Subject: 2U storage server chassis

We build storage servers for small data centres and need our own chassis for them, 3,000 a year.

It goes into standard 19-inch racks and is 2U high. The opening is 450 mm wide, the ears span 482.6 mm and their holes are 465.1 mm apart. Our cabinets leave 850 mm behind the front posts, cord retainers included, and 40 mm in front with the door shut. Our slide rails need 8 mm on each side, up to 42 mm above the underside, starting 35 mm behind the posts. Their notches take headed 5.4 mm studs 75, 298 and 639 mm behind the post face, 25.5 mm above the underside. One person mounts the chassis, so keep it under 16 kg without server board and drives.

It must hold twelve 3.5-inch SAS drives, an SSI EEB server board with seven low-profile card slots, and two of the 800 W CRPS power modules that we stock (185 x 73.5 x 40 mm). Drives, fans and either power module are changed without tools while the server runs. A drive's plug takes 25 N to part. The hand should need no more than 10 N, yet a 30 N pull on a closed drive mustn't free it.

The system draws up to 700 W at 12 V, and one module must carry that alone. About 500 W of heat goes into the main air stream, which may warm by 15 K at most, also with one fan stopped. The rooms are dry, up to 35 °C. The chassis must pass IEC 62368-1.

We aim at 420 euros each, with fans, power modules and wiring.

Our suppliers cover machining, casting, moulding, extrusion, welding, stamping, laser and punch work, bending, plating, painting, springs, circuit boards and catalogue parts.

## Design

**What the rack and the contents leave**

The case may be 88.9 mm high and 450 mm wide. The air needed at 35 °C is 500 / (1.145 × 1005 × 15) = 0.029 m³/s, or 29 l/s. One power module must give 700 / 12 = 58 A. The handling loads are 25 N at a drive's plug and a 30 N pull on a closed drive.

**Fitting everything into 2U**

1. **Drives lie flat, four across and three high.** On edge, a drive is 101.6 mm high and doesn't fit. Four layers need 4 × 26.1 = 104 mm. Three layers need 78.3 mm, and four columns at 107.5 mm pitch take 430 of the 431 mm between the walls.

2. **Drives, fans and board stand in line.** Their lengths add up to 147 + 45 + 330 = 522 mm, so the 850 mm limit leaves room for sockets and cables. Fans at the rear lose: one stack of power modules, the I/O opening and seven slots take 76.5 + 158.75 + 142.2 = 377 mm of the rear, and the 54 mm left won't take an 80 mm fan.

3. **The power modules are stacked.** Side by side they need 147 mm, and with the 304.8 mm board that makes 452 mm. Stacked, their cage is 76.5 mm wide.

4. **The walls are stepped.** Below, the case is 433 mm wide, which leaves 8.5 mm a side for the slide rails. From 44.5 mm up, a wall rail widens it. This rail stiffens the edge, takes the cover, and leaves a 3.5 mm gap in which the front keys' 2.5 mm cable runs.

5. **The board's underside is 12 mm above the case's underside.** A low-profile bracket's toe then ends at 1.4 mm, just above the 1 mm floor. With the board 1 mm lower, the toe would run into the floor.

**Sheet metal that also carries the earth**

6. **The case is 1.0 mm galvanised sheet, left bare.** The base weighs about (433 + 2 × 86) × 660 × 7.85e-6 = 3.1 kg. At 1.5 mm, base and cover alone would add 2.4 kg, which could break the 16 kg limit. Bare zinc lets overlapping seams conduct and saves painting, which serves the price. Only the visible ears are powder-coated.

7. **Five partitions form the drive cage.** Their shelves and the catches for the levers are lanced from the sheet, so no separate runners are needed.

**Getting a drive out with under 10 N**

8. **Each tray has a lever in its front.** A plain handle would pass the full 25 N to the hand. The hand pulls 66 mm from the pivot, and the heel pushes on the partition's catch at most 11 mm from it: 25 × 11 / 66 = 4.2 N. The heel moves the tray 4.5 mm, and the plug is 4.15 mm deep in its socket, so it parts fully.

9. **The tray's front stops on the partition's edge.** This leaves 0.25 mm between the drive and the socket's mouth, so the backplane doesn't take the blow. Three standoffs tie its frame to the partitions against the plugs' push.

10. **A rocking button locks the lever.** A 30 N pull at the lever's end puts (30 × 66 + 30 × 10) / 69.5 = 33 N on the hook. The hook's underside is raked by 0.3, so at mid-contact the force passes within 0.1 mm of the button's pin. A flat hook would feel 33 × 3.3 = 109 N·mm turning it open.

**Moving air past the drives**

11. **Four 80 x 38 mm fans stand between backplane and board.** Each sits in a carrier that lifts out after a pinch. A carrier is 89.4 mm wide, so five need 447 mm, more than the case has. Guides let a carrier in one way round only.

12. **The backplane has eight air slots,** about 70 cm² together. Most air enters through the levers' windows, about 790 mm² in each bay.

**Two modules, one 12 V supply**

13. **Both modules plug into a distributor board.** Each gives 65 A. Six fuses (2 × 20 A, 4 × 15 A) guard the feeds. Twelve drives take about 24 A at spin-up, over six wires at 4 A each. A bought converter makes 5 V and 3.3 V.

**Making it at 3,000 a year**

- Base, wall rails, top plate, cover, end partitions, fan wall, frames and power cage: turret punch and press brake. This saves a die for each piece at 3,000 a year, but asks for one bend radius and forms that clear the tools.
- Tray pans and earthing springs (36,000 each), slot covers (21,000) and middle partitions (9,000): progressive dies, which pay at these numbers. They ask for a place where the strip can hold the piece.
- Ears, cage lid and sill: laser. Ears and lid get one bend.
- Tray fronts, levers, buttons, ear caps, flaps, fan guides and carriers: moulded in V-0 PC-ABS, with draft and even walls. The light pipes are clear PC.
- Springs: formed from wire. Boards: etched, placed and soldered.
- Bought: fans, power modules, converter, sockets, pins, studs, standoffs, grommets, screws and rivets. The server board and drives are the customer's.

**Order of assembly**

1. Press studs and standoffs into the base. Rivet in the partitions and the rear window.
2. Rivet on the wall rails, then rivet and screw on the top plate.
3. Screw on the ears, then their caps, one with the control board.
4. Screw the backplane to its frame, lower it in, and fix its ties and feet.
5. Fit the fan wall with its guides, then the fan sockets.
6. Fit the power cage with distributor and converter, then the rear frame and blank.
7. Snap in the I/O shield, screw down the board, fit the slot covers and plug in the wiring.
8. Insert fans, trays (levers open) and power modules. Test, then close the cover.

**Check against the brief**

- Rack: met. 88.0 of 88.9 mm high, 444.8 of 450 mm wide over the cover, ears 482.6 mm, holes 465.1 mm apart.
- Depth: met. 745 of 850 mm behind the post face with cord straps, 25.5 of 40 mm in front at the ear flap's rib.
- Slide rails: met. 8.5 mm a side for the 8 mm needed, free up to 44.5 mm (42 needed) and from 28 mm behind the posts (35 allowed), with studs at the given places.
- Mass: estimated at 10 to 14 kg, to be weighed.
- Drives, board, cards and modules: met. Drives of 101.6 mm lie in pans 102.2 mm wide inside, the board ends 1.3 mm before the fan wall's foot, card brackets end 0.4 mm above the floor, and modules of 73.5 mm pass between ribs 73.9 mm apart.
- Changes without tools: missed for the drives. Power modules and trays come out by hand, but four screws hold a drive in its tray, so spare drives must be kept mounted in trays. Before release, a hold without screws must replace them. How it grips the drive's side holes and lets go by hand is to be worked out: pan and partition leave it 1.35 mm a side, and on one side the light pipe takes part of that. Fans need the case drawn out and the cover off, which spoils the air path meanwhile, so the change must be quick; how long the processors bear it is to be tested before release.
- Hand force: 4.2 N at the lever before friction. The button should need about 3 N. Both to be tested.
- 30 N pull: to be tested. The catch sees 30 × 1.9 / (11 × 1² / 6) = 31 MPa. Forcing the lever with 30 N against a jammed tray puts about 212 N on the catch and could bend it, so the catch must become wider or its sheet stronger before release.
- One module alone: met with the present fans, 65 A against 58 A. To be worked out again with the stronger ones.
- Cooling: missed. Four fans should move about 25 l/s, a rise of 17.4 K. Three should move about 20 l/s, or 21.7 K. Air also leaks back through a stopped fan, as there are no flaps. Both flows are estimates to be tested. Before release, stronger fans of the same size, each with a flap against backflow, must replace them, and their extra draw must stay within the 65 - 58.3 = 6.7 A that one module has to spare. These 6.7 × 12 = 80 W would heat the same air, which then takes 580 / (1.145 × 1005 × 15) = 0.034 m³/s, so with one stopped the others must hold about (34 / 20)² = 2.9 times the pressure. They will be louder and dearer; whether a fan of this size does it within that draw, and whether the server board's fan headers can feed it, is to be checked. The model still has the present fans without flaps or outlet guards, the present catches, and the four screws that hold each drive in its tray.
- Rooms: met for dry air only, as nothing seals against liquid. Running at 35 °C is to be tested together with the cooling.
- IEC 62368-1: to be tested. V-0 plastics and bare earthed seams serve it. The fans have a finger guard at the inlet only; the outlet needs one too before release, as it is within reach with the cover off.
- Price: not costed. Quotes for pieces, bought units and wiring have to be added up against the 420 euros. Bare sheet, dies only for repeated pieces, and standard bought units serve it.

design.py (build123d, millimetres) builds the pieces and their assembly, and ends with product, the parts list, where each made piece names the folder of its shop programs. Its other words: bodies: what moves as one, the first standing still; joins: how the copies of a body hold; joints: a tree, each at 0 in the pose drawn; after: joints that move first; holds_by: the pair that keeps a setting, or hand, or load; stops: copies that meet at the end of a range; followers: pushed along until they touch; springs: their two ends; cables: drawn only; order: each copy with the way it comes from, and how far; show: about six seconds of the product at work; comes_out: pulls right out; beside: lies by the product; flexes: a piece that bends as the hinge; pushed: stays until it is moved on; bends: pressed aside as the other moves; limbs: a latch, tab or flap that bends as part of its piece; yearly: how many are made in a year; spec: the ratings, loads, sizes and flows of such a product; tools: tool points with their payload. Part 1 of 3:

FILE: design.py
"""The rear edge is y = 0; the drives face +y."""
from math import cos, radians, sin

from build123d import *

# Case
T, R = 1, 1  # galvanised sheet and its inside radius
HALF, HEIGHT, DEPTH = 216.5, 88, 660
INSIDE, LEDGE = HALF - T, HEIGHT - T  # inner face of a wall; the level on which top plate and cover lie
RAIL_X, RAIL_Z, SKIRT_Z = 221, 44.5, 75
TOP_Y, EAR_Y = 470, 650
DIMPLE_YS, DIMPLE_Z = (28, 155, 283), 58
STUD_YS, STUD_Z = (11, 352, 575), 25.5
SKIRT_SCREW_YS, SKIRT_SCREW_Z = (480, 560, 638), 79.6
RAIL_HOLES = ((13, 80), (15, 59))
NOTCH_Y, NOTCH_L, PEG_Y, PEG_Z = 76, 27, 109, 80.8
SIDE_VENT_Y, SIDE_VENT_D, SIDE_VENT_PITCH = 436, 3, 5
DUCT_Y, DUCT_Z, DUCT_L, DUCT_H = 108, 69, 20, 10  # where the ear's cable leaves the wall rail
COVER_SCREW_XS, COVER_SCREW_Z, COVER_PLAY = (-46, 155.5), 81.3, 0.4
HOLE, SINK = 3.2, 4.6  # for rivets and M3 screws; their countersink
KNURL = 0.1  # by which a knurl, at half its depth, is larger than its hole
DRAFT = 0.5
# Drive cage, behind the fronts
BAY, ROW = 107.5, (HEIGHT - 3 * T) / 3
COLUMNS = [BAY * (i - 1.5) for i in range(4)]
ROWS = [2 * T + ROW * i for i in range(3)]
PARTITION_Y0, PARTITION_Y1, PARTITION_RIVET = 473, 659, 7
CAGE_RIVET_YS, EXTRA_RIVET_Y = (496.5, 571, 643.5), 480
SHELVES = [(647.5, 8), (637, 8), *[(623 - 20 * i, 14) for i in range(8)]]  # place and length, from the mouth on, to the two sides in turn
# Tray, from the middle of its underside at the case's front edge
DRIVE_W, DRIVE_L, DRIVE_H, DRIVE_Y = 101.6, 147, 26.1, -184.6  # drive 3.5 to SFF-8301
DRIVE_HOLE_YS, PLUG_X = (DRIVE_Y + 28.5, DRIVE_Y + 28.5 + 101.6), -20.7
PAN_T, PAN_R, PAN_X, PAN_H, PAN_END, SHIELD_T = 0.8, 0.65, 51.9, 11.2, -186.5, 0.2
RIB_X, RIB_YS, SKID_XS, SKID_L, SKID_RISE = 53, (-178.5, -70), (43.5, 49.6), 5, 2.4  # guide the pan sideways, and lift its nose onto the shelves
WING_X, WING_Y, WING_RIVET, WING_SINK = 50.5, -30.5, 2.5, 3.6  # tie the pan's front to its walls
DRIVE_HOLE_Z, PLUG_Z = PAN_T + 6.35, PAN_T + 3.5
FACE_Y, BACK_Y, TRAY_H, TRAY_WALL, LEAD_IN = 4, -18, 27.2, 1.8, 1
TRAY_MID, WEB_Y, PAN_Y = TRAY_H / 2, BACK_Y + TRAY_WALL, BACK_Y - SHIELD_T
AIR_WINDOW = (-20.5, 32.5, 3.2, 24)  # through front, screen and pan
PIVOT_X, PIVOT_Y, PIVOT_D, PIN_D = 42, -7, 3, 2
LEVER_L, LEVER_R, LEVER_H, LEVER_OPEN = 68.5, FACE_Y - PIVOT_Y, 23, 45
CATCH_Y, CATCH_Z, CATCH_W, CATCH_L, THROW = -5.5, 17.5, 11, 2.4, 4.5  # the heel throws the tray so far out; the claws fetch it from 6
CLAW_Y, CLAW_ZS, HEEL_Y = CATCH_Y - T / 2 - 0.1 - PIVOT_Y, (0.8, 7), CATCH_Y + T / 2 - THROW - PIVOT_Y  # from the pivot: the shut claws' face, the open heel's
GRILLE_X, GRILLE_PITCH, GRILLE_W, GRILLE_H = 5.25, 19.5, 16.5, 16
BUTTON_X0, BUTTON_X1, BUTTON_PIN_X, BUTTON_PIN_Y, BUTTON_TILT = -46.2, -28.7, -31, -9, 12
BUTTON_BACK = BUTTON_PIN_Y + (WEB_Y - BUTTON_PIN_Y + (BUTTON_PIN_X - BUTTON_X0) * sin(radians(BUTTON_TILT))) / cos(radians(BUTTON_TILT))
HOOK_L, HOOK_Y, HOOK_RAKE = 1.8, 1.5, 0.3  # the hook's underside rises as it swings away, so that a pull doesn't open it
BOSS_XS, BOSS_YS, COLUMN_X = (-25, 35.8), (PIVOT_Y, -8), -49
PIPE_X0, PIPE_X1, PIPE_END, PIPE_FOOT_YS, PIPE_ZS = -52.9, -51.1, -182, (-167.5, -105, -42), (14.5, 21.5)
LENS_ZS, STAKE_D, STAKE_HEAD = ((4, 12.5), (15.5, 24)), 2.5, 3.6
SPRING_X, SPRING_D, SPRING_L, SPRING_WIRE = -40.5, 6, FACE_Y - 2 - WEB_Y, 0.5  # the button's spring
COIL_WIRE, COIL_R, COIL_TURNS, COIL_PITCH, COIL_LEGS, COIL_ANGLES = 0.5, 2.1, 6, 0.55, (11, 11), (-40, 42)  # the lever's spring
# Backplane
FRAME_Y, FRAME_X0, FRAME_X1, FRAME_H = 455, -207, 190, 84
BACKPLANE_Y, BACKPLANE_T, BACKPLANE_X0, BACKPLANE_Z0 = 464, 2, -215, 2.2
MULLIONS = (-106, 0, 106)
TIE_X, TIE_Z, TIE_L = -6.5, 50, 14  # standoffs on the partitions take the drives' push off the frame
TIES = [(BAY * i + TIE_X, TIE_Z) for i in (-1, 0, 1)]
POWER_PLUGS, DATA_PLUGS = [(x + 10, 36.2) for x in COLUMNS[:2]], [(x + 19, 66) for x in COLUMNS[:3]]
SOCKET_LOCKS, LOCK_D = ((-19.5, 0.6), (19.5, 0.6)), 1.5  # soldered posts at both ends of a drive socket
AIR_SLOT_X, AIR_SLOT_W, AIR_SLOT_Z, AIR_SLOT_H = -3, 68, 18.5, 14  # from a bay's origin
# Fans
FAN, FAN_T, FAN_HOLES, FAN_FLANGE, FAN_HUB = 80, 38, 71.5, 4, 44  # fan 80
FAN_PITCH, FAN_Z, WALL_Y, WALL_H = 91.5, 43, 363, 85
GUIDE_XS = [-177 + FAN_PITCH * i for i in range(5)]
FAN_XS = [x + FAN_PITCH / 2 for x in GUIDE_XS[:-1]]
GUIDE_SCREW_ZS, WALL_TAB_Y = (38, 64), 356
FOAM_X, FOAM_L, FOAM_T = 22, 330, 3  # under the cover; it slides up the fan wall's flange, which squeezes it by a third
CABLE_X, CABLE_W, CABLE_Z, CABLE_H = -197, 25, 50.5, 51
CARRIER_Y, CARRIER_X, CARRIER_L, CARRIER_H, CARRIER_WALL = WALL_Y + T + 0.3, 42.5, 45, 84, 1.7
FAN_Y, FAN_LEAD_Z = 3.7, 18.5  # in its carrier
WELL_X, WELL_Y, WELL_R, WELL_Z = 24, FAN_Y + FAN_T / 2, 11.5, CARRIER_H - 5
ARM_Z, BARB_Z, PINCH, FAN_PLUG_X = 48, 70, 6.5, 36.3
# Power
SUPPLY_W, SUPPLY_H, SUPPLY_L = 73.5, 40, 185  # CRPS
CAGE_X1, CAGE_H, CAGE_L, LID_Y = -139, 84, 270, 184
CAGE_MID = (CAGE_X1 - INSIDE) / 2
SUPPLY_ZS, CARD_Z, LATCH_Z, LATCH_ROOT = (T, 42.5), 8.5, 18, 60
SILL_L, SILL_TAB = 28.9, (6, 20)  # between the mouths of the two bays
BLOWER_X, INLET_X, STRAP_X, CLAMP_YS = -17.5, 16, 21, (-63, -43)
DISTRIBUTOR_Y, DISTRIBUTOR_T, BRACKET_Y, CONVERTER_Y, CONVERTER_Z = 200, 2, 210, 264, 69.4
BRANCHES = {"CPU1": (0, 0, 4, 20), "MAIN": (0, 4, 2, 15), "DRIVES1": (0, 6, 3, 15),  # each fused 12 V feed: row, first place, wires of 1.5 mm2, amperes
            "CPU2": (1, 0, 4, 20), "CONVERTER": (1, 4, 2, 15), "DRIVES2": (1, 6, 3, 15)}
WIRE_D, LEAD_PITCH, FUSE_Z, PLUS_Z, MINUS_Z, SIGNAL_Z = 2.5, 4.8, 15.6, 20.4, 25, 42  # on the distributor; a feed's rows count from its module's underside
LEADS = {name: [(LEAD_PITCH * (i - 4), SUPPLY_ZS[row]) for i in range(first, first + wires)] for name, (row, first, wires, _) in BRANCHES.items()}
SIGNAL_LEADS = {net: (LEAD_PITCH * (i - 4), SIGNAL_Z) for i, net in enumerate(("GND", "SDA", "SCL", "PS_ON", "ALERT", "STANDBY", "POWER_OK", "CONVERTER_OK"))}
# Server board, SSI EEB
BOARD_W, BOARD_L, BOARD_Z, BOARD_T = 304.8, 330.2, 12, 1.6  # so high that a low-profile bracket's toe clears the floor; its ports rise with it
BOARD_TOP, STANDOFF_D, CARD_SEAT = BOARD_Z + BOARD_T, 5.4, 3.4
# Rear
BLANK_X1, OPENING_X0, OPENING_X1, OPENING_Z = -101.5, -95, 204.7, 78
WINDOW_Y, FLANGE_X, SHELF_Z = 15, 66, BOARD_TOP + CARD_SEAT + 63.6  # PCIe CEM: from the seated card's edge to its bracket's tab
IO_X, IO_W, IO_H, IO_T, IO_Y = -14, 158.75, 44.45, 0.4, 19.5  # ATX I/O aperture
IO_Z, BOARD_X = BOARD_TOP - 3.81 + IO_H / 2, IO_X - IO_W / 2 + 2.44  # and its place beside the board
SLOT_XS = [78.8 + 20.32 * i for i in range(7)]  # low-profile PCIe
SLOT_W, SLOT_L, SLOT_T, SLOT_SCREW_X, SLOT_SCREW_Y = 18.42, 79.2, 0.8, 6.5, 10.5
SERIAL_X, SERIAL_ZS, FIBRE_PORTS = -71.5, (20, 39), ((-44.5, 19), (-22.5, 19))
NET_PORTS, USB_XS, USB_ZS = ((-0.5, 20), (-0.5, 33.5), (21.5, 38)), (21.5, 41.5), (18, 26.3)
# Ears: rack 19 2U
EAR_X, EAR_T, RACK_X, RACK_Z = 482.6 / 2, 2, 465.1 / 2, 21.83
CAP_Y, CAP_W, CAP_L, CAP_WALL, POCKET_Y, FLAP_Y, FLAP_Z = EAR_Y + EAR_T, 24.4, 22, 1.8, 8, 19.4, 41
CAP_X = EAR_X - CAP_W / 2
CAP_SCREWS, EAR_SCREWS = ((234.5, 66), (235, 37), (229, 32), (229, 11)), ((634, 36), (634, 15))
CONTROL_Y, CONTROL_T, CONTROL_SCREWS = 15.5, 1.6, ((-5, 66), (0, 82))  # in the cap
CONTROL_PLUG, CAP_NOTCH = (0, 74.5), (-1, 6, 66, 77)  # the notch lets the cable and its plug into the wall rail
RING_CORD, RING_X = 1, CAP_W / 2 - CAP_WALL - 0.9  # rubber rings on the flap's pin, squeezed by a fifth
KEYS, STEMS, LAMPS = ((4.5, 75), (-4.5, 75)), (7, 5), [(x, z) for x in (-4.5, 4.5) for z in (52.5, 58)]  # power stands out; reset lies deep
# On the server board
EEB_HOLES = {6.35: (33.02, 165.1, 322.58), 163.83: (10.16, 165.1, 322.58), 288.29: (10.16, 165.1, 237.49, 322.58)}  # SSI EEB, from the corner at the ports
BOARD_HOLES = [(BOARD_X + x, IO_Y + y) for x, ys in EEB_HOLES.items() for y in ys]
MEMORY_BANKS, MEMORY_PITCH, MEMORY_L = ((-45, 263), (111, 263), (-73, 109), (85, 106)), 9.4, 132
PROCESSORS, PROCESSOR_PLUGS, MAIN_PLUG, PLUG_TOP = ((35.5, 255), (6.5, 110)), ((-81.5, 200), (-82.5, 254)), (-81.5, 294), BOARD_TOP + 22
FAN_HEADERS = ((-67.5, 335), (-6.5, 332), (71.5, 332), (159.5, 335))
PANEL_HEADER, PMBUS_HEADER = (203, 90), (-81.5, 328)

UP, DOWN, REAR, FRONT, LEFT, RIGHT = (0, 0, 1), (0, 0, -1), (0, -1, 0), (0, 1, 0), (-1, 0, 0), (1, 0, 0)
SIDES = (-1, 1)
CUT = Mode.SUBTRACT
STANDING = (Align.CENTER, Align.CENTER, Align.MIN)
HANGING = (Align.CENTER, Align.CENTER, Align.MAX)


def facing(way, points, along=None):
    """Places whose z points that way, and whose x points along."""
    return [Plane(p, x_dir=along, z_dir=way).location for p in points]


def behind(places, depth):
    """The same places on the far face of a stack, turned round."""
    return [p * Location((0, 0, -depth), (180, 0, 0)) for p in places]


def sunk(places, depth):
    return [p * Pos(0, 0, -depth) for p in places]


def beside(side, x, points, along=None):
    """Places (y, z) on the left or right of the case, facing outward."""
    return facing((side, 0, 0), [(side * x, y, z) for y, z in points], along)


# Fasteners: each place is under or on its head, and z points to the tool
FLANGE_XS = [-2 * BAY + PARTITION_RIVET] + [BAY * i - PARTITION_RIVET for i in (-1, 0, 1, 2)]
FLOOR_RIVETS = facing(DOWN, [(x, y, 0) for x in FLANGE_XS for y in CAGE_RIVET_YS])
TOP_RIVETS = facing(UP, [(x, y, HEIGHT) for x in FLANGE_XS for y in CAGE_RIVET_YS] + [(x, EXTRA_RIVET_Y, HEIGHT) for x in FLANGE_XS[1::2]])
SKIRT_SCREWS = {s: beside(s, RAIL_X + T, [(y, SKIRT_SCREW_Z) for y in SKIRT_SCREW_YS]) for s in SIDES}
FRAME_RIVETS = facing(UP, [(x, 8, LEDGE) for x in (-82.5, 49.5)])
RAIL_RIVETS = {s: beside(s, HALF + T, [(y, DIMPLE_Z) for y in DIMPLE_YS]) for s in SIDES}
WINDOW_RIVETS = facing(UP, [(x, 10.5, 2 * T) for x in (-88, -1, 96, 190)])
JAMB_RIVETS = beside(1, HALF, [(9, z) for z in (50, 71)])  # under the wall rail
FRAME_SCREWS = facing(REAR, [(209.5, 0, z) for z in (16, 59)])
BLANK_SCREWS = facing(UP, [(x, 8, LEDGE) for x in (-129.5, -106.5)])
BLANK_FOOT = facing(DOWN, [(-120, 8, 0)])
CAGE_FEET = facing(DOWN, [(CAGE_X1 + 7, 32, 0), (CAGE_X1 - 7.5, 235, 0), (-INSIDE + 7.5, 235, 0)])
WALL_FEET = facing(DOWN, [(x, WALL_TAB_Y, 0) for x in GUIDE_XS[::2]])
BACKPLANE_FEET = facing(DOWN, [(x, FRAME_Y - 6.5, 0) for x in (-190, -53, 53, 175)])
SOCKET_FEET = facing(DOWN, [(x + FAN_PLUG_X - 9, CARRIER_Y + WELL_Y, 0) for x in FAN_XS])
LID_SCREWS = facing(UP, [(x, 190.5, CAGE_H + T) for x in (-205, -155.5)])
BRACKET_SCREWS = [p for x, way in ((-INSIDE, LEFT), (CAGE_X1, RIGHT)) for p in facing(way, [(x, 204, z) for z in (12, 76)])]
CONVERTER_SCREWS = facing(RIGHT, [(CAGE_X1, CONVERTER_Y, z) for z in (27, 69)])
WALL_SCREWS = {s: beside(s, HALF + T, [(WALL_TAB_Y, DIMPLE_Z)]) for s in SIDES}
LEG_SCREWS = {s: beside(s, HALF + EAR_T, EAR_SCREWS) for s in SIDES}
EAR_CAP_SCREWS = {s: facing(REAR, [(s * x, EAR_Y, z) for x, z in CAP_SCREWS]) for s in SIDES}
EARTH_SCREW = facing(REAR, [(2 * BAY - 10, PARTITION_Y0 - 3, 75)])
SLOT_SCREWS = facing(UP, [(x + SLOT_SCREW_X, SLOT_SCREW_Y, SHELF_Z + SLOT_T) for x in SLOT_XS])
BOARD_SCREWS = facing(UP, [(x, y, BOARD_TOP) for x, y in BOARD_HOLES])
BACKPLANE_HOLES = [(x, z) for x in (-201.5, 183.5) for z in (20, 74)] + [(x, z) for x in MULLIONS for z in (9, 63)]
BACKPLANE_SCREWS = facing(REAR, [(x, FRAME_Y, z) for x, z in BACKPLANE_HOLES])
TIE_SCREWS = facing(REAR, [(x, FRAME_Y, z) for x, z in TIES])
DISTRIBUTOR_HOLES = [(x, z) for x in (-28.5, 28.5) for z in (22, 66)]
DISTRIBUTOR_SCREWS = facing(FRONT, [(CAGE_MID + x, BRACKET_Y + T, z) for x, z in DISTRIBUTOR_HOLES])
GUIDE_SCREWS = facing(REAR, [(x, WALL_Y, z) for x in GUIDE_XS for z in GUIDE_SCREW_ZS])
STUDS = {s: beside(s, HALF, [(y, STUD_Z) for y in STUD_YS]) for s in SIDES}
PEGS = [p for s in SIDES for p in beside(s, RAIL_X + COVER_PLAY + T, [(PEG_Y, PEG_Z)])]
COVER_SCREWS = facing(REAR, [(x, -T, COVER_SCREW_Z) for x in COVER_SCREW_XS])
TRAY_SCREWS = facing(REAR, [(x, PAN_Y - PAN_T, TRAY_MID) for x in BOSS_XS])
DRIVE_SCREWS = [p for s in SIDES for p in beside(s, PAN_X, [(y, DRIVE_HOLE_Z) for y in DRIVE_HOLE_YS])]
WING_RIVETS = [p for s in SIDES for p in beside(s, PAN_X, [(WING_Y, DRIVE_HOLE_Z)])]
PIPE_STAKES = facing(RIGHT, [(PAN_T - PAN_X, y, DRIVE_HOLE_Z) for y in PIPE_FOOT_YS])
FAN_CORNERS = [(s * FAN_HOLES / 2, FAN_Z - T + k * FAN_HOLES / 2) for s in SIDES for k in SIDES]


# Features that many pieces share; each works on the piece that is being built
def across(axis, at):
    """A sketch plane across an axis; its coordinates are the other two, in the order x, y, z."""
    return {"x": Plane.YZ.offset(at), "y": Plane.XZ.offset(-at), "z": Plane.XY.offset(at)}[axis]


def box(u0, u1, v0, v1, r=0, mode=Mode.ADD):
    """A rectangle in a sketch, between its edges."""
    with Locations(((u0 + u1) / 2, (v0 + v1) / 2)):
        RectangleRounded(abs(u1 - u0), abs(v1 - v0), r, mode=mode) if r else Rectangle(abs(u1 - u0), abs(v1 - v0), mode=mode)


def block(x0, x1, y0, y1, z0, z1, mode=Mode.ADD):
    with Locations(((x0 + x1) / 2, (y0 + y1) / 2, (z0 + z1) / 2)):
        Box(abs(x1 - x0), abs(y1 - y0), abs(z1 - z0), mode=mode)


def prism(sketch, axis, start, end, taper=0, mode=Mode.ADD):
    """Extrudes a sketch along an axis; with a taper it narrows toward the end."""
    length, solids = abs(end - start), []
    for face in sketch.sketch.faces():
        face = face if face.normal_at().Z > 0 else -face
        solid = Solid.extrude_taper(face, (0, 0, length), taper) if taper else Solid.extrude(face, (0, 0, length))
        solids.append(across(axis, start).location * (solid.mirror(Plane.XY) if (end < start) != (axis == "y") else solid))
    add(solids, mode=mode)


def pad(axis, start, end, *edges, r=0, taper=0, mode=Mode.ADD):
    """A rectangular pad or pocket along an axis."""
    with BuildSketch(mode=Mode.PRIVATE) as outline:
        box(*edges, r)
    prism(outline, axis, start, end, taper, mode)


def rods(axis, start, end, d, points, taper=0, mode=Mode.ADD):
    """Round bosses or holes along an axis."""
    with BuildSketch(mode=Mode.PRIVATE) as outline:
        with Locations(*points):
            Circle(d / 2)
    prism(outline, axis, start, end, taper, mode)


def profile(axis, start, end, *points, taper=0, mode=Mode.ADD):
    """A polygon extruded along an axis."""
    with BuildSketch(mode=Mode.PRIVATE) as outline:
        Polygon(*points, align=None)
    prism(outline, axis, start, end, taper, mode)


def bent(axis, start, end, *points, t=T, r=R):
    """Bent sheet along an axis; in the section, its metal lies left of the line through the points."""
    near = [Vector(p) for p in points]
    ways = [(b - a).normalized() for a, b in zip(near, near[1:])]
    lefts = [Vector(-w.Y, w.X) for w in [ways[0], *ways, ways[-1]]]
    far = [p + (a + b) * t / (1 + a.dot(b)) for p, a, b in zip(near, lefts, lefts[1:])]
    with BuildSketch(mode=Mode.PRIVATE) as section:
        Polygon(*near, *far[::-1], align=None)
        for a, b, *corner in zip(ways, ways[1:], near[1:], far[1:]):
            for p, radius in zip(corner, (r + t, r) if a.cross(b).Z > 0 else (r, r + t)):
                fillet(section.vertices().sort_by_distance(p)[0], radius)
    prism(section, axis, start, end)


def turned(*points):
    """A round piece from its half section (radius, z)."""
    with BuildPart() as piece:
        with BuildSketch(Plane.XZ):
            Polygon(*points, align=None)
        revolve(axis=Axis.Z)
    return piece.part


def holes(places, d, t=T):
    with Locations(*places):
        Cylinder(d / 2, t, align=HANGING, mode=CUT)


# Forms pressed in sheet. The sheet lies under each place, and the form rises along its z.
FORMS = []  # (place, tool) of every form, for the tooling


def countersinks(places, d=SINK, hole=HOLE, t=T):
    FORMS.extend((p, {"type": "countersink", "d": d, "hole": hole}) for p in places)
    cutter = turned((0, 0), (d / 2, 0), (hole / 2, (hole - d) / 2), (hole / 2, -t), (0, -t))
    add([p * cutter for p in places], mode=CUT)


def collars(places, tap=3, h=1):
    FORMS.extend((p, {"type": "extrude", "tap": tap, "h": h}) for p in places)
    with Locations(*places):
        Cylinder((tap + T) / 2, h, align=STANDING)
        Cylinder(tap / 2, 2 * max(h, T), mode=CUT)


def embosses(places, h, l=0, w=0, d=0, hole=0, t=T):
    """Ribs and panels (l, w) or dimples (d), by the size of their flat top."""
    size = {"d": d} if d else {"l": l, "w": w, "r": min(w / 4, 2)}
    FORMS.extend((p, {"type": "emboss", "h": h, **size, **({"hole": hole} if hole else {})}) for p in places)
    with BuildPart() as shape:
        with BuildSketch():
            Circle(d / 2 + h) if d else RectangleRounded(l + 2 * h, w + 2 * h, size["r"] + h)
        extrude(amount=h, taper=45)
    add([p * shape.part for p in places])
    add([p * shape.part for p in sunk(places, t)], mode=CUT)
    if hole:
        holes(sunk(places, -h), hole, t)


def lances(places, w, l):
    """Tabs that stand square to the sheet; each is cut from the metal on the +y side of its place."""
    FORMS.extend((p * Pos(0, l / 2), {"type": "lance", "w": w, "l": l, "rise": 90}) for p in places)
    with Locations(*places):
        block(-w / 2, w / 2, 0, l, -T, 0, CUT)
        block(-w / 2, w / 2, -T / 2, T / 2, -T, l - T / 2)

def bridges(places, l, w, h):
    FORMS.extend((p, {"type": "bridge", "l": l, "w": w, "h": h}) for p in places)
    with BuildPart() as shape:
        profile("y", -w / 2, w / 2, (-l / 2, 0), (l / 2, 0), (l / 2 - h, h), (h - l / 2, h))
    add([p * shape.part for p in places])
    add([p * shape.part for p in sunk(places, T)], mode=CUT)


def side_vents(columns, z, rows):
    """A staggered field of round vents, as points (y, z)."""
    return [(SIDE_VENT_Y + SIDE_VENT_PITCH * (i + k % 2 / 2), z + 4.3 * k) for i in range(columns) for k in range(rows)]

# The case
def make_base():
    with BuildPart() as base:
        bent("y", 0, DEPTH, (-HALF, LEDGE - T), (-HALF, 0), (HALF, 0), (HALF, LEDGE - T))
        block(HALF - 3.5, HALF, 0, 3 * T, 0, HEIGHT, CUT)
        bent("z", 4, LEDGE - 3, (HALF - 11.5, T), (HALF, T), (HALF, 10))  # takes the rear frame's screws
        collars(behind(FRAME_SCREWS, 2 * T) + behind(LEG_SCREWS[-1] + LEG_SCREWS[1], EAR_T + T))
        countersinks(FLOOR_RIVETS + JAMB_RIVETS + BLANK_FOOT + CAGE_FEET + WALL_FEET + BACKPLANE_FEET + SOCKET_FEET)
        countersinks(behind(WINDOW_RIVETS + RAIL_RIVETS[-1] + RAIL_RIVETS[1], 2 * T))
        holes(sunk(WALL_SCREWS[-1] + WALL_SCREWS[1], T), 3.4)
        holes([Pos(9, 0, 0) * p for p in SOCKET_FEET], 3)
        holes(STUDS[-1] + STUDS[1], 4.2)
        holes(sunk(BOARD_SCREWS, BOARD_TOP - T), STANDOFF_D)
        embosses(facing(UP, [(x - 45, 565, T) for x in COLUMNS[1:]], FRONT), T, l=160, w=3)  # runners of the lowest trays
        with BuildSketch(mode=Mode.PRIVATE) as cable_hole:
            with Locations((DUCT_Y, DUCT_Z)):
                SlotOverall(DUCT_L, DUCT_H)
        prism(cable_hole, "x", INSIDE, HALF, mode=CUT)
        rods("x", -HALF, HALF, SIDE_VENT_D, side_vents(7, 64, 4), mode=CUT)
    return base.part


def make_wall_rail(side):
    """The wider upper band of a wall: it stiffens the edge, takes the cover and ducts the ear's cable."""
    with BuildPart() as rail:
        section = [(side * x, z) for x, z in ((HALF, RAIL_Z), (RAIL_X, RAIL_Z), (RAIL_X, LEDGE), (INSIDE, LEDGE))]
        bent("y", 2.5, EAR_Y, *section[::side])
        bent("z", RAIL_Z + 2.5, LEDGE - 2.5, *[(side * x, y) for x, y in ((HALF, 0), (RAIL_X, 0), (RAIL_X, 5))][::side])
        block(side * INSIDE, side * RAIL_X, NOTCH_Y, NOTCH_Y + NOTCH_L, PEG_Z - 1.85, LEDGE, CUT)
        block(side * INSIDE, side * RAIL_X, NOTCH_Y, PEG_Y + 2, PEG_Z - 1.85, PEG_Z + 1.85, CUT)  # the cover's peg slides in here
        embosses(behind(RAIL_RIVETS[side] + WALL_SCREWS[side], HALF + 2 * T - RAIL_X), RAIL_X - T - HALF, d=6.5, hole=HOLE)
        collars(behind(SKIRT_SCREWS[side], 2 * T))
        holes(beside(side, RAIL_X, RAIL_HOLES), 5)
        rods("x", side * HALF, side * RAIL_X, SIDE_VENT_D, side_vents(16, 54, 5), mode=CUT)
    return rail.part


def make_top_plate():
    with BuildPart() as plate:
        x = RAIL_X + T
        bent("y", TOP_Y, EAR_Y, (x, SKIRT_Z), (x, HEIGHT), (-x, HEIGHT), (-x, SKIRT_Z))
        block(-HALF, HALF, EAR_Y, DEPTH, LEDGE, HEIGHT)
        countersinks(TOP_RIVETS + SKIRT_SCREWS[-1] + SKIRT_SCREWS[1])
    return plate.part


def make_cover():
    """As it sits on the case."""
    with BuildPart() as cover:
        x, end = RAIL_X + COVER_PLAY + T, TOP_Y - 0.3
        bent("y", 2, end - 8, (x, SKIRT_Z), (x, HEIGHT), (-x, HEIGHT), (-x, SKIRT_Z))
        bent("x", CAGE_X1 + 45, INSIDE, (10, HEIGHT), (-T, HEIGHT), (-T, SKIRT_Z + 0.5))
        for x0, x1 in ((-x + 3, -187), (-133, 133), (187, x - 3)):
            block(x0, x1, end - 8, end, LEDGE, HEIGHT)
        for s in SIDES:  # sloping tongues that wedge under the top plate
            bent("x", s * 135, s * 185, (TOP_Y + 4.4, LEDGE - T), (TOP_Y - 4.4, HEIGHT), (end - 9, HEIGHT))
        embosses(facing(DOWN, [(0, y, LEDGE) for y in (70, 150)], RIGHT), 0.6, l=390, w=4)
        embosses(facing(DOWN, [(-165, 385, LEDGE)], RIGHT), 0.8, l=36, w=50)  # thumb grip
        holes(PEGS, 3)
        holes(COVER_SCREWS, 4.2)
    return cover.part


def make_partition(flange=-1, shelves=SIDES):
    """Between two columns of bays, or at a wall. Its flanges point to one side; shelves stand on the sides named."""
    with BuildPart() as partition:
        section = [(flange * x, z) for x, z in ((11.5, LEDGE), (-T / 2, LEDGE), (-T / 2, T), (11.5, T))]
        bent("y", PARTITION_Y0, PARTITION_Y1, *section[::flange])
        x, extra = flange * PARTITION_RIVET, (EXTRA_RIVET_Y,) if len(shelves) == 2 else ()
        countersinks(facing(UP, [(x, y, 2 * T) for y in CAGE_RIVET_YS]) + facing(DOWN, [(x, y, LEDGE - T) for y in CAGE_RIVET_YS + extra]))
        for s in shelves:
            for y, length in SHELVES[s < 0::2]:
                lances(beside(s, T / 2, [(y, z - T / 2) for z in ROWS[1:]], (0, -s, 0)), length, 6.5)
        if -1 in shelves:  # the catches on which the levers work, rooted in the solid sheet behind them
            lances(beside(-1, T / 2, [(DEPTH + CATCH_Y, z + CATCH_Z) for z in ROWS], UP), CATCH_W, CATCH_L)
        if len(shelves) == 1:
            holes(beside(1, T / 2, EAR_SCREWS), 5)
        else:  # a tab with the standoff that ties the backplane's frame
            y = FRAME_Y + TIE_L
            bent("z", TIE_Z - 8, TIE_Z + 8, (2 * TIE_X, y), (T / 2, y), (T / 2, PARTITION_Y0 + 3))
            holes(facing(REAR, [(TIE_X, y, TIE_Z)]), 4.2)
        if shelves == (-1,):  # a tab with a spare screw for an earth lead
            bent("z", 66, 83, (-16, PARTITION_Y0 - 3), (T / 2, PARTITION_Y0 - 3), (T / 2, PARTITION_Y0 + 3))
            collars([Pos(-2 * BAY, 0, 0) * p for p in behind(EARTH_SCREW, T)])
    return partition.part


# The rear
def make_rear_frame():
    with BuildPart() as frame:
        bent("x", BLANK_X1, INSIDE - 0.2, (17.5, LEDGE), (0, LEDGE), (0, T + 0.2))
        block(CAGE_X1 + 0.3, BLANK_X1, 3, 17.5, LEDGE - T, LEDGE)
        block(FLANGE_X, HALF, 7, 18, LEDGE - T, LEDGE, CUT)  # lets the cards' brackets pass
        rods("z", LEDGE - T, LEDGE, 9, [(x + SLOT_SCREW_X, SLOT_SCREW_Y) for x in SLOT_XS], mode=CUT)
        pad("y", 0, T, OPENING_X0 - 3, OPENING_X1, -5, OPENING_Z, r=3, mode=CUT)
        bent("z", T + 1.2, OPENING_Z - 6.7, (BLANK_X1, 0), (OPENING_X0, 0), (OPENING_X0, WINDOW_Y - 0.2))
        embosses(facing(LEFT, [(OPENING_X0 - T, 8, 24.5)]), 0.6, d=3)
        countersinks(FRAME_SCREWS + FRAME_RIVETS + BLANK_SCREWS)
        collars(behind(COVER_SCREWS, 2 * T))
    return frame.part


def make_rear_window():
    with BuildPart() as window:
        x0, x1, y = BLANK_X1 + 0.5, INSIDE - 3, WINDOW_Y + T
        bent("x", x0 + 7, x1, (6, T), (y, T), (y, SHELF_Z - 3))
        block(x0, x0 + 7, WINDOW_Y, y, 4, SHELF_Z - 3)
        bent("x", x0, FLANGE_X, (y, SHELF_Z - 3), (y, LEDGE - T), (3, LEDGE - T))
        bent("x", FLANGE_X + 3, x1, (y, SHELF_Z - 3), (y, SHELF_Z), (5.5, SHELF_Z))  # the shelf for the brackets
        bent("z", 4.5, SHELF_Z - 3.5, (INSIDE, 4), (INSIDE, y), (x1 - 1, y))  # holds the slots' end to the wall
        with BuildSketch(mode=Mode.PRIVATE) as openings:
            with Locations((IO_X, IO_Z)):
                Rectangle(IO_W, IO_H)
            with Locations((-12, 66.5)):
                with GridLocations(7.5, 7, 21, 3):
                    Rectangle(5.5, 5.5)
            for x in SLOT_XS:
                box(x - 6, x + 6, 16, SHELF_Z - 5.5)
        prism(openings, "y", WINDOW_Y, y, mode=CUT)
        bridges(facing(FRONT, [(x, y, 7.5) for x in SLOT_XS], RIGHT), 15, 3, T + SLOT_T + 0.1)  # hold the brackets' toes
        holes(WINDOW_RIVETS, HOLE)
        countersinks(behind(FRAME_RIVETS + JAMB_RIVETS, 2 * T))
        collars(behind(SLOT_SCREWS, SLOT_T + T))
    return window.part


def make_slot_cover():
    """A low-profile PCIe bracket, about the middle of its slot and the face of the window."""
    with BuildPart() as cover:
        top, toe, screw = SHELF_Z + SLOT_T, SHELF_Z - SLOT_L, SLOT_SCREW_Y - WINDOW_Y - T
        bent("x", -SLOT_W / 2, SLOT_W / 2, (SLOT_T, 12.5), (SLOT_T, top), (screw - 3.3, top), t=SLOT_T, r=SLOT_T)
        block(SLOT_W / 2, SLOT_SCREW_X + 3.5, screw - 3.3, screw + 3.3, SHELF_Z, top)
        profile("y", 0, SLOT_T, (-SLOT_W / 2, 12.5), (-5.1, 9.5), (-5.1, toe), (5.1, toe), (5.1, 9.5), (SLOT_W / 2, 12.5))
        with BuildSketch(mode=Mode.PRIVATE) as vents:
            with Locations((0, 45.5)):
                with GridLocations(0, 5, 1, 11):
                    Rectangle(5, 3.7)
        prism(vents, "y", 0, SLOT_T, mode=CUT)
        holes(facing(UP, [(SLOT_SCREW_X, screw, top)]), 3.4, SLOT_T)
    return cover.part


def make_bay_blank():
    with BuildPart() as blank:
        x0, x1 = CAGE_X1 + 0.3, BLANK_X1 - 0.3
        bent("x", x0, x1, (13, LEDGE - T), (0, LEDGE - T), (0, T), (13, T))
        with BuildSketch(mode=Mode.PRIVATE) as vents:
            middle = (x0 + x1) / 2
            with Locations(*[(middle + 4.1 * i, z + 4.6 * (k - i % 2 / 2)) for z in (11, 60.5) for i in range(-3, 4) for k in range(4 + i % 2)]):
                RegularPolygon(1.7, 6, major_radius=False)
            with Locations((middle, 41.5)):
                Circle(9)
        prism(vents, "y", 0, T, mode=CUT)
        collars(behind(BLANK_SCREWS + BLANK_FOOT, 2 * T))
    return blank.part


def make_io_shield():
    with BuildPart() as shield:
        w, h, rim = IO_W / 2 - 0.05, IO_H / 2 - 0.05, WINDOW_Y - 3
        bent("x", IO_X - w + 1.2, IO_X + w - 1.2, (rim, IO_Z - h), (IO_Y, IO_Z - h), (IO_Y, IO_Z + h), (rim, IO_Z + h), t=IO_T, r=IO_T)
        bent("z", IO_Z - h + 1.2, IO_Z + h - 1.2, (IO_X + w, rim), (IO_X + w, IO_Y), (IO_X - w, IO_Y), (IO_X - w, rim), t=IO_T, r=IO_T)
        for s in SIDES:  # pips that snap on both faces of the window
            pips = [(IO_X + 10.5 * i, WINDOW_Y + T / 2 + (1.2 if i % 2 else -1.2), IO_Z + s * h) for i in range(-6, 7)]
            embosses(facing((0, 0, s), pips), 0.4, d=0.6, t=IO_T)
        with BuildSketch(mode=Mode.PRIVATE) as ports:
            for z in SERIAL_ZS:
                box(SERIAL_X - 15.7, SERIAL_X + 15.7, z - 3, z + 3, 1)
                box(SERIAL_X - 9.5, SERIAL_X + 9.5, z - 5, z + 5)
            with Locations(*FIBRE_PORTS):
                Rectangle(15, 9.5)
            with Locations(*NET_PORTS):
                Rectangle(15, 11.5)
            with Locations(*[(x, z) for x in USB_XS for z in USB_ZS]):
                Rectangle(14, 6.2)
        prism(ports, "y", IO_Y - IO_T, IO_Y, mode=CUT)
    return shield.part


# The ears
def make_ear_bracket(side):
    with BuildPart() as bracket:
        section = [(side * x, y) for x, y in ((EAR_X, CAP_Y), (HALF, CAP_Y), (HALF, 622))]
        bent("z", 3, RAIL_Z - 1.5, *section[::side], t=EAR_T, r=EAR_T)
        pad("y", EAR_Y, CAP_Y, side * (RAIL_X + 1.5), side * EAR_X, 0, HEIGHT, r=3)
        block(side * (RAIL_X + 1.5), side * RACK_X, EAR_Y, CAP_Y, 0, HEIGHT)
        holes(LEG_SCREWS[side], 3.4, EAR_T)
        holes(facing(REAR, [(side * RACK_X, EAR_Y, RACK_Z)]), 6.8, EAR_T)
        countersinks(EAR_CAP_SCREWS[side], 4.4, 2.4, EAR_T)
    return bracket.part


def make_ear_cap(side):
    """About the middle of its lower rear edge. The cap on the +x side has the keys and lamps."""
    with BuildPart() as cap:
        x, inner, front = CAP_W / 2, CAP_W / 2 - CAP_WALL, CAP_L - CAP_WALL
        pad("y", 0, CAP_L, -x, x, 0, HEIGHT, r=3, taper=DRAFT)
        pad("y", 0, front, -inner, inner, FLAP_Z + 3 + CAP_WALL, HEIGHT - CAP_WALL, r=1.2, taper=DRAFT, mode=CUT)
        pad("y", 0, POCKET_Y - CAP_WALL, -inner, inner, CAP_WALL, FLAP_Z + 6, r=1.2, taper=DRAFT, mode=CUT)
        pad("y", CAP_L, POCKET_Y, -inner + 0.1, inner - 0.1, CAP_WALL, FLAP_Z + 3, r=1.2, taper=DRAFT, mode=CUT)  # for the rack screw
        pad("y", POCKET_Y, FLAP_Y + 0.6, -3, 3, 1, CAP_WALL + 1.2, taper=DRAFT)  # the flap's stop
        rods("y", POCKET_Y, 0, 10.5, [(side * (RACK_X - CAP_X), RACK_Z)], mode=CUT)
        for u, z in CAP_SCREWS:
            at = [(side * (u - CAP_X), z)]
            rods("y", front if z > FLAP_Z else POCKET_Y - CAP_WALL, 0, 4.7, at, DRAFT)
            rods("y", 0, 6.2, 1.8, at, DRAFT, CUT)
        rods("x", -x, x, PIN_D, [(FLAP_Y, FLAP_Z)], mode=CUT)
        if side > 0:
            rods("y", front, CONTROL_Y, 4.4, CONTROL_SCREWS, DRAFT)
            rods("y", CONTROL_Y, front + 0.7, 1.8, CONTROL_SCREWS, DRAFT, CUT)
            rods("y", front, CAP_L, 4.2, KEYS, mode=CUT)
            pad("y", *CAP_NOTCH[:2], -x - 1, 1 - inner, *CAP_NOTCH[2:], taper=DRAFT, mode=CUT)
            rods("y", front, CAP_L, 3.2, LAMPS, mode=CUT)
    return cap.part


def make_ear_flap():
    """Hides the rack screw; about its hinge."""
    with BuildPart() as flap:
        x, r = CAP_W / 2 - CAP_WALL - 0.5, CAP_L - FLAP_Y
        pad("y", 0.6, r, -x, x, CAP_WALL + 0.4 - FLAP_Z, 0.6, r=1)
        pad("y", r, r + 1.5, -6, 6, 3 - FLAP_Z, 4.5 - FLAP_Z)  # finger rib
        rods("x", -x, x, 2 * r - 0.4, [(0, 0)])
        rods("x", -x, x, PIN_D + 0.2, [(0, 0)], mode=CUT)
        for s in SIDES:  # room for the rings that keep it shut or open
            block(s * RING_X, s * x, -3, 3, -3, 3, CUT)
    return flap.part


def make_control_board():
    """Its parts face the cap's front; x runs against the case's."""
    with BuildPart() as board:
        with BuildSketch():
            box(-9.7, 9.7, 47.5, 85.3, 1.5)
            u, z = CAP_SCREWS[0]
            box(CAP_X - u + 3, -14, z - 3, z + 3, 2, CUT)
            with Locations(*[(-u, z) for u, z in CONTROL_SCREWS]):
                Circle(1.2, mode=CUT)
            with Locations(*[(-u + s * 1.27, z) for u, z in LAMPS for s in SIDES]):
                Circle(0.45, mode=CUT)
        extrude(amount=CONTROL_T)
    return board.part


# The drive tray
def make_tray_pan():
    with BuildPart() as pan:
        sheet = {"t": PAN_T, "r": PAN_R}
        bent("y", PAN_END, WING_Y + 5, (-PAN_X, PAN_H), (-PAN_X, 0), (PAN_X, 0), (PAN_X, PAN_H), **sheet)
        bent("x", 2.5 - WING_X, WING_X - 2.5, (WING_Y, 0), (PAN_Y, 0), (PAN_Y, TRAY_H - 0.5), **sheet)
        with BuildPart():
            bent("z", 2.6, 24, (WING_X, WING_Y - 5.5), (WING_X, PAN_Y), (-WING_X, PAN_Y), (-WING_X, WING_Y - 5.5), **sheet)
            profile("x", -PAN_X, PAN_X, (WING_Y - 5.5, 13), (PAN_Y - 5, 24), (WING_Y - 5.5, 24), mode=CUT)
        embosses(sunk(WING_RIVETS, PAN_X - WING_X), PAN_X - PAN_T - WING_X, d=5.5, hole=WING_RIVET, t=PAN_T)
        pad("y", PAN_Y, PAN_Y - PAN_T, *AIR_WINDOW, r=2, mode=CUT)
        block(-SKID_XS[0], SKID_XS[0], PAN_END, DRIVE_Y + 2, 0, PAN_T, CUT)
        with BuildSketch():
            with Locations((0, -105)):
                with GridLocations(45, 0, 2, 1):  # an open floor, so that the air passes between the drives
                    RectangleRounded(39, 132, 4)
        extrude(amount=PAN_T, mode=CUT)
        holes(TRAY_SCREWS, 2.5, PAN_T)
        countersinks(PIPE_STAKES, STAKE_HEAD, STAKE_D, PAN_T)
        countersinks(WING_RIVETS, WING_SINK, WING_RIVET, PAN_T)
        countersinks(DRIVE_SCREWS, 4.8, 3.6, PAN_T)
        for s in SIDES:
            bent("x", s * SKID_XS[0], s * SKID_XS[1], (PAN_END - 1 - SKID_L, SKID_RISE), (PAN_END - 1, 0), (PAN_END + 1, 0), **sheet)
            embosses(beside(s, PAN_X, [(y, DRIVE_HOLE_Z - 0.5) for y in RIB_YS], FRONT), RIB_X - PAN_X, l=10, w=2, t=PAN_T)
    return pan.part

def make_tray_shield():
    """A perforated screen whose two leaves earth the tray on the partitions."""
    with BuildPart() as shield:
        leaf = [(51, BACK_Y), (BAY / 2 - T / 2 + 0.45, BACK_Y - 7.5), (52.8, BACK_Y - 11)]
        bent("z", 3, 9.5, *leaf[::-1], *[(-x, y) for x, y in leaf], t=SHIELD_T, r=4 * SHIELD_T)
        block(-48, 48, PAN_Y, BACK_Y, 1.5, TRAY_H - 1.5)
        with BuildSketch(mode=Mode.PRIVATE) as vents:
            with Locations((sum(AIR_WINDOW[:2]) / 2, TRAY_MID)):
                with GridLocations(5.35, 5.35, 10, 4):
                    Rectangle(4.8, 4.8)
        prism(vents, "y", PAN_Y, BACK_Y, mode=CUT)
        rods("y", PAN_Y, BACK_Y, 2.5, [(x, TRAY_MID) for x in BOSS_XS], mode=CUT)
    return shield.part


def spring_peg(start, end):
    """A blade that keeps one end of the button's spring in place."""
    pad("y", start, end, SPRING_X - 0.6, SPRING_X + 0.6, TRAY_MID - 2.3, TRAY_MID + 2.3, taper=5)


def make_tray_front():
    with BuildPart() as front:
        left, right, low, high = BAY / 2 - 0.7, -DRIVE_W / 2, 0.1, TRAY_H - 0.1
        pad("y", BACK_Y + LEAD_IN, FACE_Y, right, left, low, high, r=1, taper=DRAFT)
        pad("y", BACK_Y + LEAD_IN, BACK_Y, right, left, low, high, r=1, taper=30)
        pad("y", FACE_Y, WEB_Y, COLUMN_X - 0.1, left + 2, low + TRAY_WALL - 0.25, high - TRAY_WALL + 0.25, taper=DRAFT, mode=CUT)
        below, above = [CATCH_Z + s * (CATCH_W / 2 + 0.6) for s in SIDES]
        block(DRIVE_W / 2, left, BACK_Y, WEB_Y, below, above, CUT)  # passes the partition's catch
        for z0, z1 in ((1, 5), (above, TRAY_H - 1)):  # two posts on which the open lever's heel stops
            pad("y", WEB_Y, PIVOT_Y + HEEL_Y, left - 3, left - 0.4, z0, z1, taper=DRAFT)
        pad("y", BACK_Y, PARTITION_Y1 - DEPTH, -BAY, right + 0.5, -1, TRAY_H + 1, taper=DRAFT, mode=CUT)
        pad("y", PARTITION_Y1 - DEPTH, FACE_Y, -BAY / 2 - 0.45, COLUMN_X - 0.5, low + 0.15, high - 0.15, taper=DRAFT)  # stops on the partition
        for z0, z1 in LENS_ZS:
            pad("y", FACE_Y, PARTITION_Y1 - DEPTH, PIPE_X0 - 0.15, PIPE_X1 + 0.15, z0 - 0.15, z1 + 0.15, taper=DRAFT, mode=CUT)
        pad("y", BACK_Y, WEB_Y, *AIR_WINDOW, r=2, mode=CUT)
        pad("y", WEB_Y, -3.5, BUTTON_X1 - 0.32, PIVOT_X - LEVER_L - 0.3, TRAY_MID - 0.8, TRAY_MID + 0.8, taper=DRAFT)  # the button rests on this rib
        for x, y in zip(BOSS_XS, BOSS_YS):  # the taller boss is the shut lever's stop
            rods("y", WEB_Y, y, 4.8, [(x, TRAY_MID)], DRAFT)
            rods("y", BACK_Y, y, 1.8, [(x, TRAY_MID)], DRAFT, CUT)
        spring_peg(WEB_Y, WEB_Y + 2.5)
        rods("z", 0, TRAY_H, PIVOT_D, [(PIVOT_X, PIVOT_Y)], mode=CUT)
        rods("z", 0, TRAY_H, PIN_D, [(BUTTON_PIN_X, BUTTON_PIN_Y)], mode=CUT)
    return front.part


def make_tray_lever():
    """About its pivot, at mid height. The round end is the heel, which pushes on the catch; two claws pull on it."""
    with BuildPart() as lever:
        h, wall = LEVER_H / 2, 2
        with BuildSketch(mode=Mode.PRIVATE) as plan:
            box(-LEVER_L, 0, 0, LEVER_R)
            Circle(LEVER_R)
            box(-LEVER_R, LEVER_R, -LEVER_R, 0, mode=CUT)
            with Locations(Rot(0, 0, LEVER_OPEN)):
                box(0, LEVER_R, -LEVER_R, HEEL_Y, mode=CUT)
        prism(plan, "z", -h, h)
        pad("y", 0, LEVER_R + 1, -LEVER_L, LEVER_R + 1, -h, h, taper=DRAFT, mode=Mode.INTERSECT)
        with BuildPart(mode=CUT):
            rods("z", -h, h, 2 * (LEVER_R - wall), [(0, 0)])
            block(-LEVER_L, 0, 0, LEVER_R - wall, -h, h)
            pad("y", 0, LEVER_R, wall - LEVER_L, LEVER_R, 1.8 - h, h - 1.8, taper=DRAFT, mode=Mode.INTERSECT)
        for s in SIDES:
            rods("z", s * (h - 1.7), s * (h - 0.1), PIVOT_D + 4.4, [(0, 0)])
        hub = [(3, LEVER_R - 1.5), (-3.5, LEVER_R - 1.5), (-3.2, -1.3), (-1.3, -3.2), (1.3, -3.2)]
        for z in CLAW_ZS:
            with BuildPart():
                profile("z", -h, h, *hub[:-1], (3, -4.5), (8.8, -3.3), (LEVER_R - 0.25, -1), (LEVER_R - 0.15, CLAW_Y), (8.6, CLAW_Y), (7.7, 5.5))
                pad("y", LEVER_R, -6, -12, 12, z - 1.25, z + 1.25, taper=DRAFT, mode=Mode.INTERSECT)
        with BuildPart():  # a web that keeps the spring down on the pin
            profile("z", -h, h, *hub, (3.2, -1.3))
            pad("y", LEVER_R, -4, -9, 9, -5.4, -4, taper=DRAFT, mode=Mode.INTERSECT)
        root, tip = HOOK_Y - PIVOT_Y - 0.2, HOOK_Y - PIVOT_Y - 0.2 + 2 * HOOK_RAKE
        profile("z", -8, 8, (0.5 - LEVER_L, 4.5), (-LEVER_L - 0.3, 4.5), (-LEVER_L - 2, tip - 0.7), (-LEVER_L - 2, tip), (-LEVER_L, root), (0.5 - LEVER_L, root))  # tongue
        for i in (-1, 0, 1):
            x = GRILLE_X - PIVOT_X + i * GRILLE_PITCH
            pad("y", LEVER_R, LEVER_R - 3, x - GRILLE_W / 2, x + GRILLE_W / 2, -GRILLE_H / 2, GRILLE_H / 2, r=1, mode=CUT)
        pad("y", LEVER_R, LEVER_R - 0.3, -7.5, 2, 1, 9, r=1, mode=CUT)  # seat of the drive's label
        rods("z", -h, h, PIVOT_D + 0.2, [(0, 0)], mode=CUT)
    return lever.part


def make_tray_button():
    """Pressed in, it rocks on its pin: the hook leaves the lever's tongue, and the far corner stops on the front's web."""
    with BuildPart() as button:
        low, high, side, tip = TRAY_MID - LEVER_H / 2, TRAY_MID + LEVER_H / 2, BUTTON_X1 - 1.8, BUTTON_X1 + HOOK_L
        pad("y", BUTTON_BACK, FACE_Y, BUTTON_X0, BUTTON_X1, low, high, taper=DRAFT)
        pad("y", BUTTON_BACK, FACE_Y - 2, BUTTON_X0 - 1, side, low + 1.7, high - 1.7, taper=DRAFT, mode=CUT)
        pad("y", BUTTON_BACK, BUTTON_PIN_Y + 2, side - 1, 0, low + 1.7, high - 1.7, taper=DRAFT, mode=CUT)
        pad("y", BUTTON_BACK, FACE_Y - 1.5, BUTTON_X1 - 0.3, 0, low + 2, high - 2, taper=DRAFT, mode=CUT)  # draft under the hook
        spring_peg(FACE_Y - 2, FACE_Y - 4.5)
        root = HOOK_Y + HOOK_RAKE * (tip - side - 1)
        profile("z", low + 2, high - 2, (side + 1, root), (tip, HOOK_Y), (tip, FACE_Y - 1.5), (tip - 0.8, FACE_Y), (side + 1, FACE_Y))  # hook
        block(side - 1.5, side + 1, FACE_Y, FACE_Y + 1.2, low + 0.2, high - 0.2)  # finger rib
        rods("z", low, high, PIN_D + 0.2, [(BUTTON_PIN_X, BUTTON_PIN_Y)], mode=CUT)
    return button.part


def make_light_pipe(staked=True):
    """Brings the light of a bay's two lamps to the front. It ends behind the pan's first rib; its pegs are heat-staked flush in the wall."""
    with BuildPart() as pipe:
        for z, (z0, z1) in zip(PIPE_ZS, LENS_ZS):
            neck = [(-2, min(z1, z + 2.5)), (-15, z + 1.25), (PIPE_END, z + 1.25), (PIPE_END, z - 1.25), (-15, z - 1.25), (-2, z0)]
            profile("x", PIPE_X0, PIPE_X1, (FACE_Y, z0), (FACE_Y, z1), *neck)
        for y in PIPE_FOOT_YS:
            block(PIPE_X0, -PAN_X, y - 2.5, y + 2.5, LENS_ZS[0][0], PIPE_ZS[1])
        r, head = STAKE_D / 2, STAKE_HEAD / 2
        peg = [(r, -PAN_T), (r, r - head), (head, 0), (0, 0)] if staked else [(r - 0.05, -PAN_T), (r - 0.05, 0.35), (0, 0.35)]
        add([p * turned((0, -PAN_T), *peg) for p in PIPE_STAKES])
    return pipe.part


def make_lever_spring():
    with BuildPart() as spring:
        rise = (COIL_TURNS + (180 + COIL_ANGLES[0] - COIL_ANGLES[1]) / 360) * COIL_PITCH
        rods("z", 0, rise + COIL_WIRE, 2 * COIL_R + COIL_WIRE, [(0, 0)])
        rods("z", 0, rise + COIL_WIRE, 2 * COIL_R - COIL_WIRE, [(0, 0)], mode=CUT)
        for length, angle, s, z in zip(COIL_LEGS, COIL_ANGLES, (1, -1), (rise, 0)):
            with Locations(Rot(0, 0, angle) * Pos(0, s * COIL_R, z + COIL_WIRE / 2) * Rot(0, -90, 0)):
                Cylinder(COIL_WIRE / 2 - 0.01, length, align=STANDING)
    return spring.part


def make_button_spring():
    return make_tube(SPRING_D, SPRING_D - 2 * SPRING_WIRE, SPRING_L)


def make_drive():
    with BuildPart() as drive:
        block(-DRIVE_W / 2, DRIVE_W / 2, DRIVE_Y, DRIVE_Y + DRIVE_L, PAN_T, PAN_T + DRIVE_H)
        chamfer(drive.edges().filter_by(Axis.Y), 0.4)
        block(PLUG_X - 23.5, PLUG_X + 23.5, DRIVE_Y, DRIVE_Y + 5, PAN_T, PLUG_Z + 4.2, CUT)
        block(PLUG_X - 16.7, PLUG_X + 16.7, DRIVE_Y + 1, DRIVE_Y + 5, PLUG_Z - 0.6, PLUG_Z + 0.6)  # SFF-8680 plug
        pad("y", DRIVE_Y + 1, DRIVE_Y + 0.6, PLUG_X - 16.7, PLUG_X + 16.7, PLUG_Z - 0.6, PLUG_Z + 0.6, taper=45)
        holes(sunk(DRIVE_SCREWS, PAN_X - DRIVE_W / 2), 3.5, 5)
    return drive.part


# The backplane
def make_backplane_frame():
    with BuildPart() as frame:
        y, reach = FRAME_Y, BACKPLANE_Y - 0.5
        bent("x", FRAME_X0, FRAME_X1 - 2.5, (y - 11, T), (y + T, T), (y + T, 20))
        bent("x", FRAME_X0, FRAME_X1 - 2.5, (reach, FRAME_H), (y, FRAME_H), (y, 20))
        bent("z", 4, FRAME_H - 3, (FRAME_X0 - 2.5, reach), (FRAME_X0 - 2.5, y), (FRAME_X1, y), (FRAME_X1, reach))
        with BuildSketch(mode=Mode.PRIVATE) as windows:
            edges = [FRAME_X0 + 10, *[x + s * 11.5 for x in MULLIONS for s in SIDES], FRAME_X1 - 11]
            for x0, x1 in zip(edges[::2], edges[1::2]):
                box(x0, x1, 8, 76)
            chamfer(windows.vertices(), 5)
            for x in MULLIONS:
                box(x - 4.5, x + 4.5, 73, 95, 4)
        prism(windows, "y", y, reach, mode=CUT)
        holes(BACKPLANE_SCREWS + TIE_SCREWS, 3.4)
        collars(behind(BACKPLANE_FEET, 2 * T))
    return frame.part


def make_backplane():
    """x and y are the case's x and z; the drive sockets are on the underside."""
    with BuildPart() as board:
        with BuildSketch():
            box(BACKPLANE_X0, FRAME_X1, BACKPLANE_Z0, FRAME_H, 1)
            for x in COLUMNS:
                for z in ROWS[:2]:
                    end = min(x + AIR_SLOT_X + AIR_SLOT_W / 2, FRAME_X1 - 13)
                    box(x + AIR_SLOT_X - AIR_SLOT_W / 2 + 2, end, z + AIR_SLOT_Z - AIR_SLOT_H / 2, z + AIR_SLOT_Z + AIR_SLOT_H / 2, 2, CUT)
            with Locations(*BACKPLANE_HOLES):
                Circle(2.1, mode=CUT)
            with Locations(*TIES):
                Circle(5.5 / 2, mode=CUT)
            with Locations(*[(x + 8 * s, z) for x, z in DATA_PLUGS for s in SIDES]):
                Circle(1.55 / 2, mode=CUT)
            with Locations(*[(x + 4.2 * i, z - 5.5 * k) for x, z in POWER_PLUGS for i in range(4) for k in range(2)]):
                Circle(0.7, mode=CUT)
            with Locations(*[(x + PLUG_X + u, z + PLUG_Z + v) for x in COLUMNS for z in ROWS for u, v in SOCKET_LOCKS]):
                Circle(LOCK_D / 2, mode=CUT)
        extrude(amount=BACKPLANE_T)
    return board.part
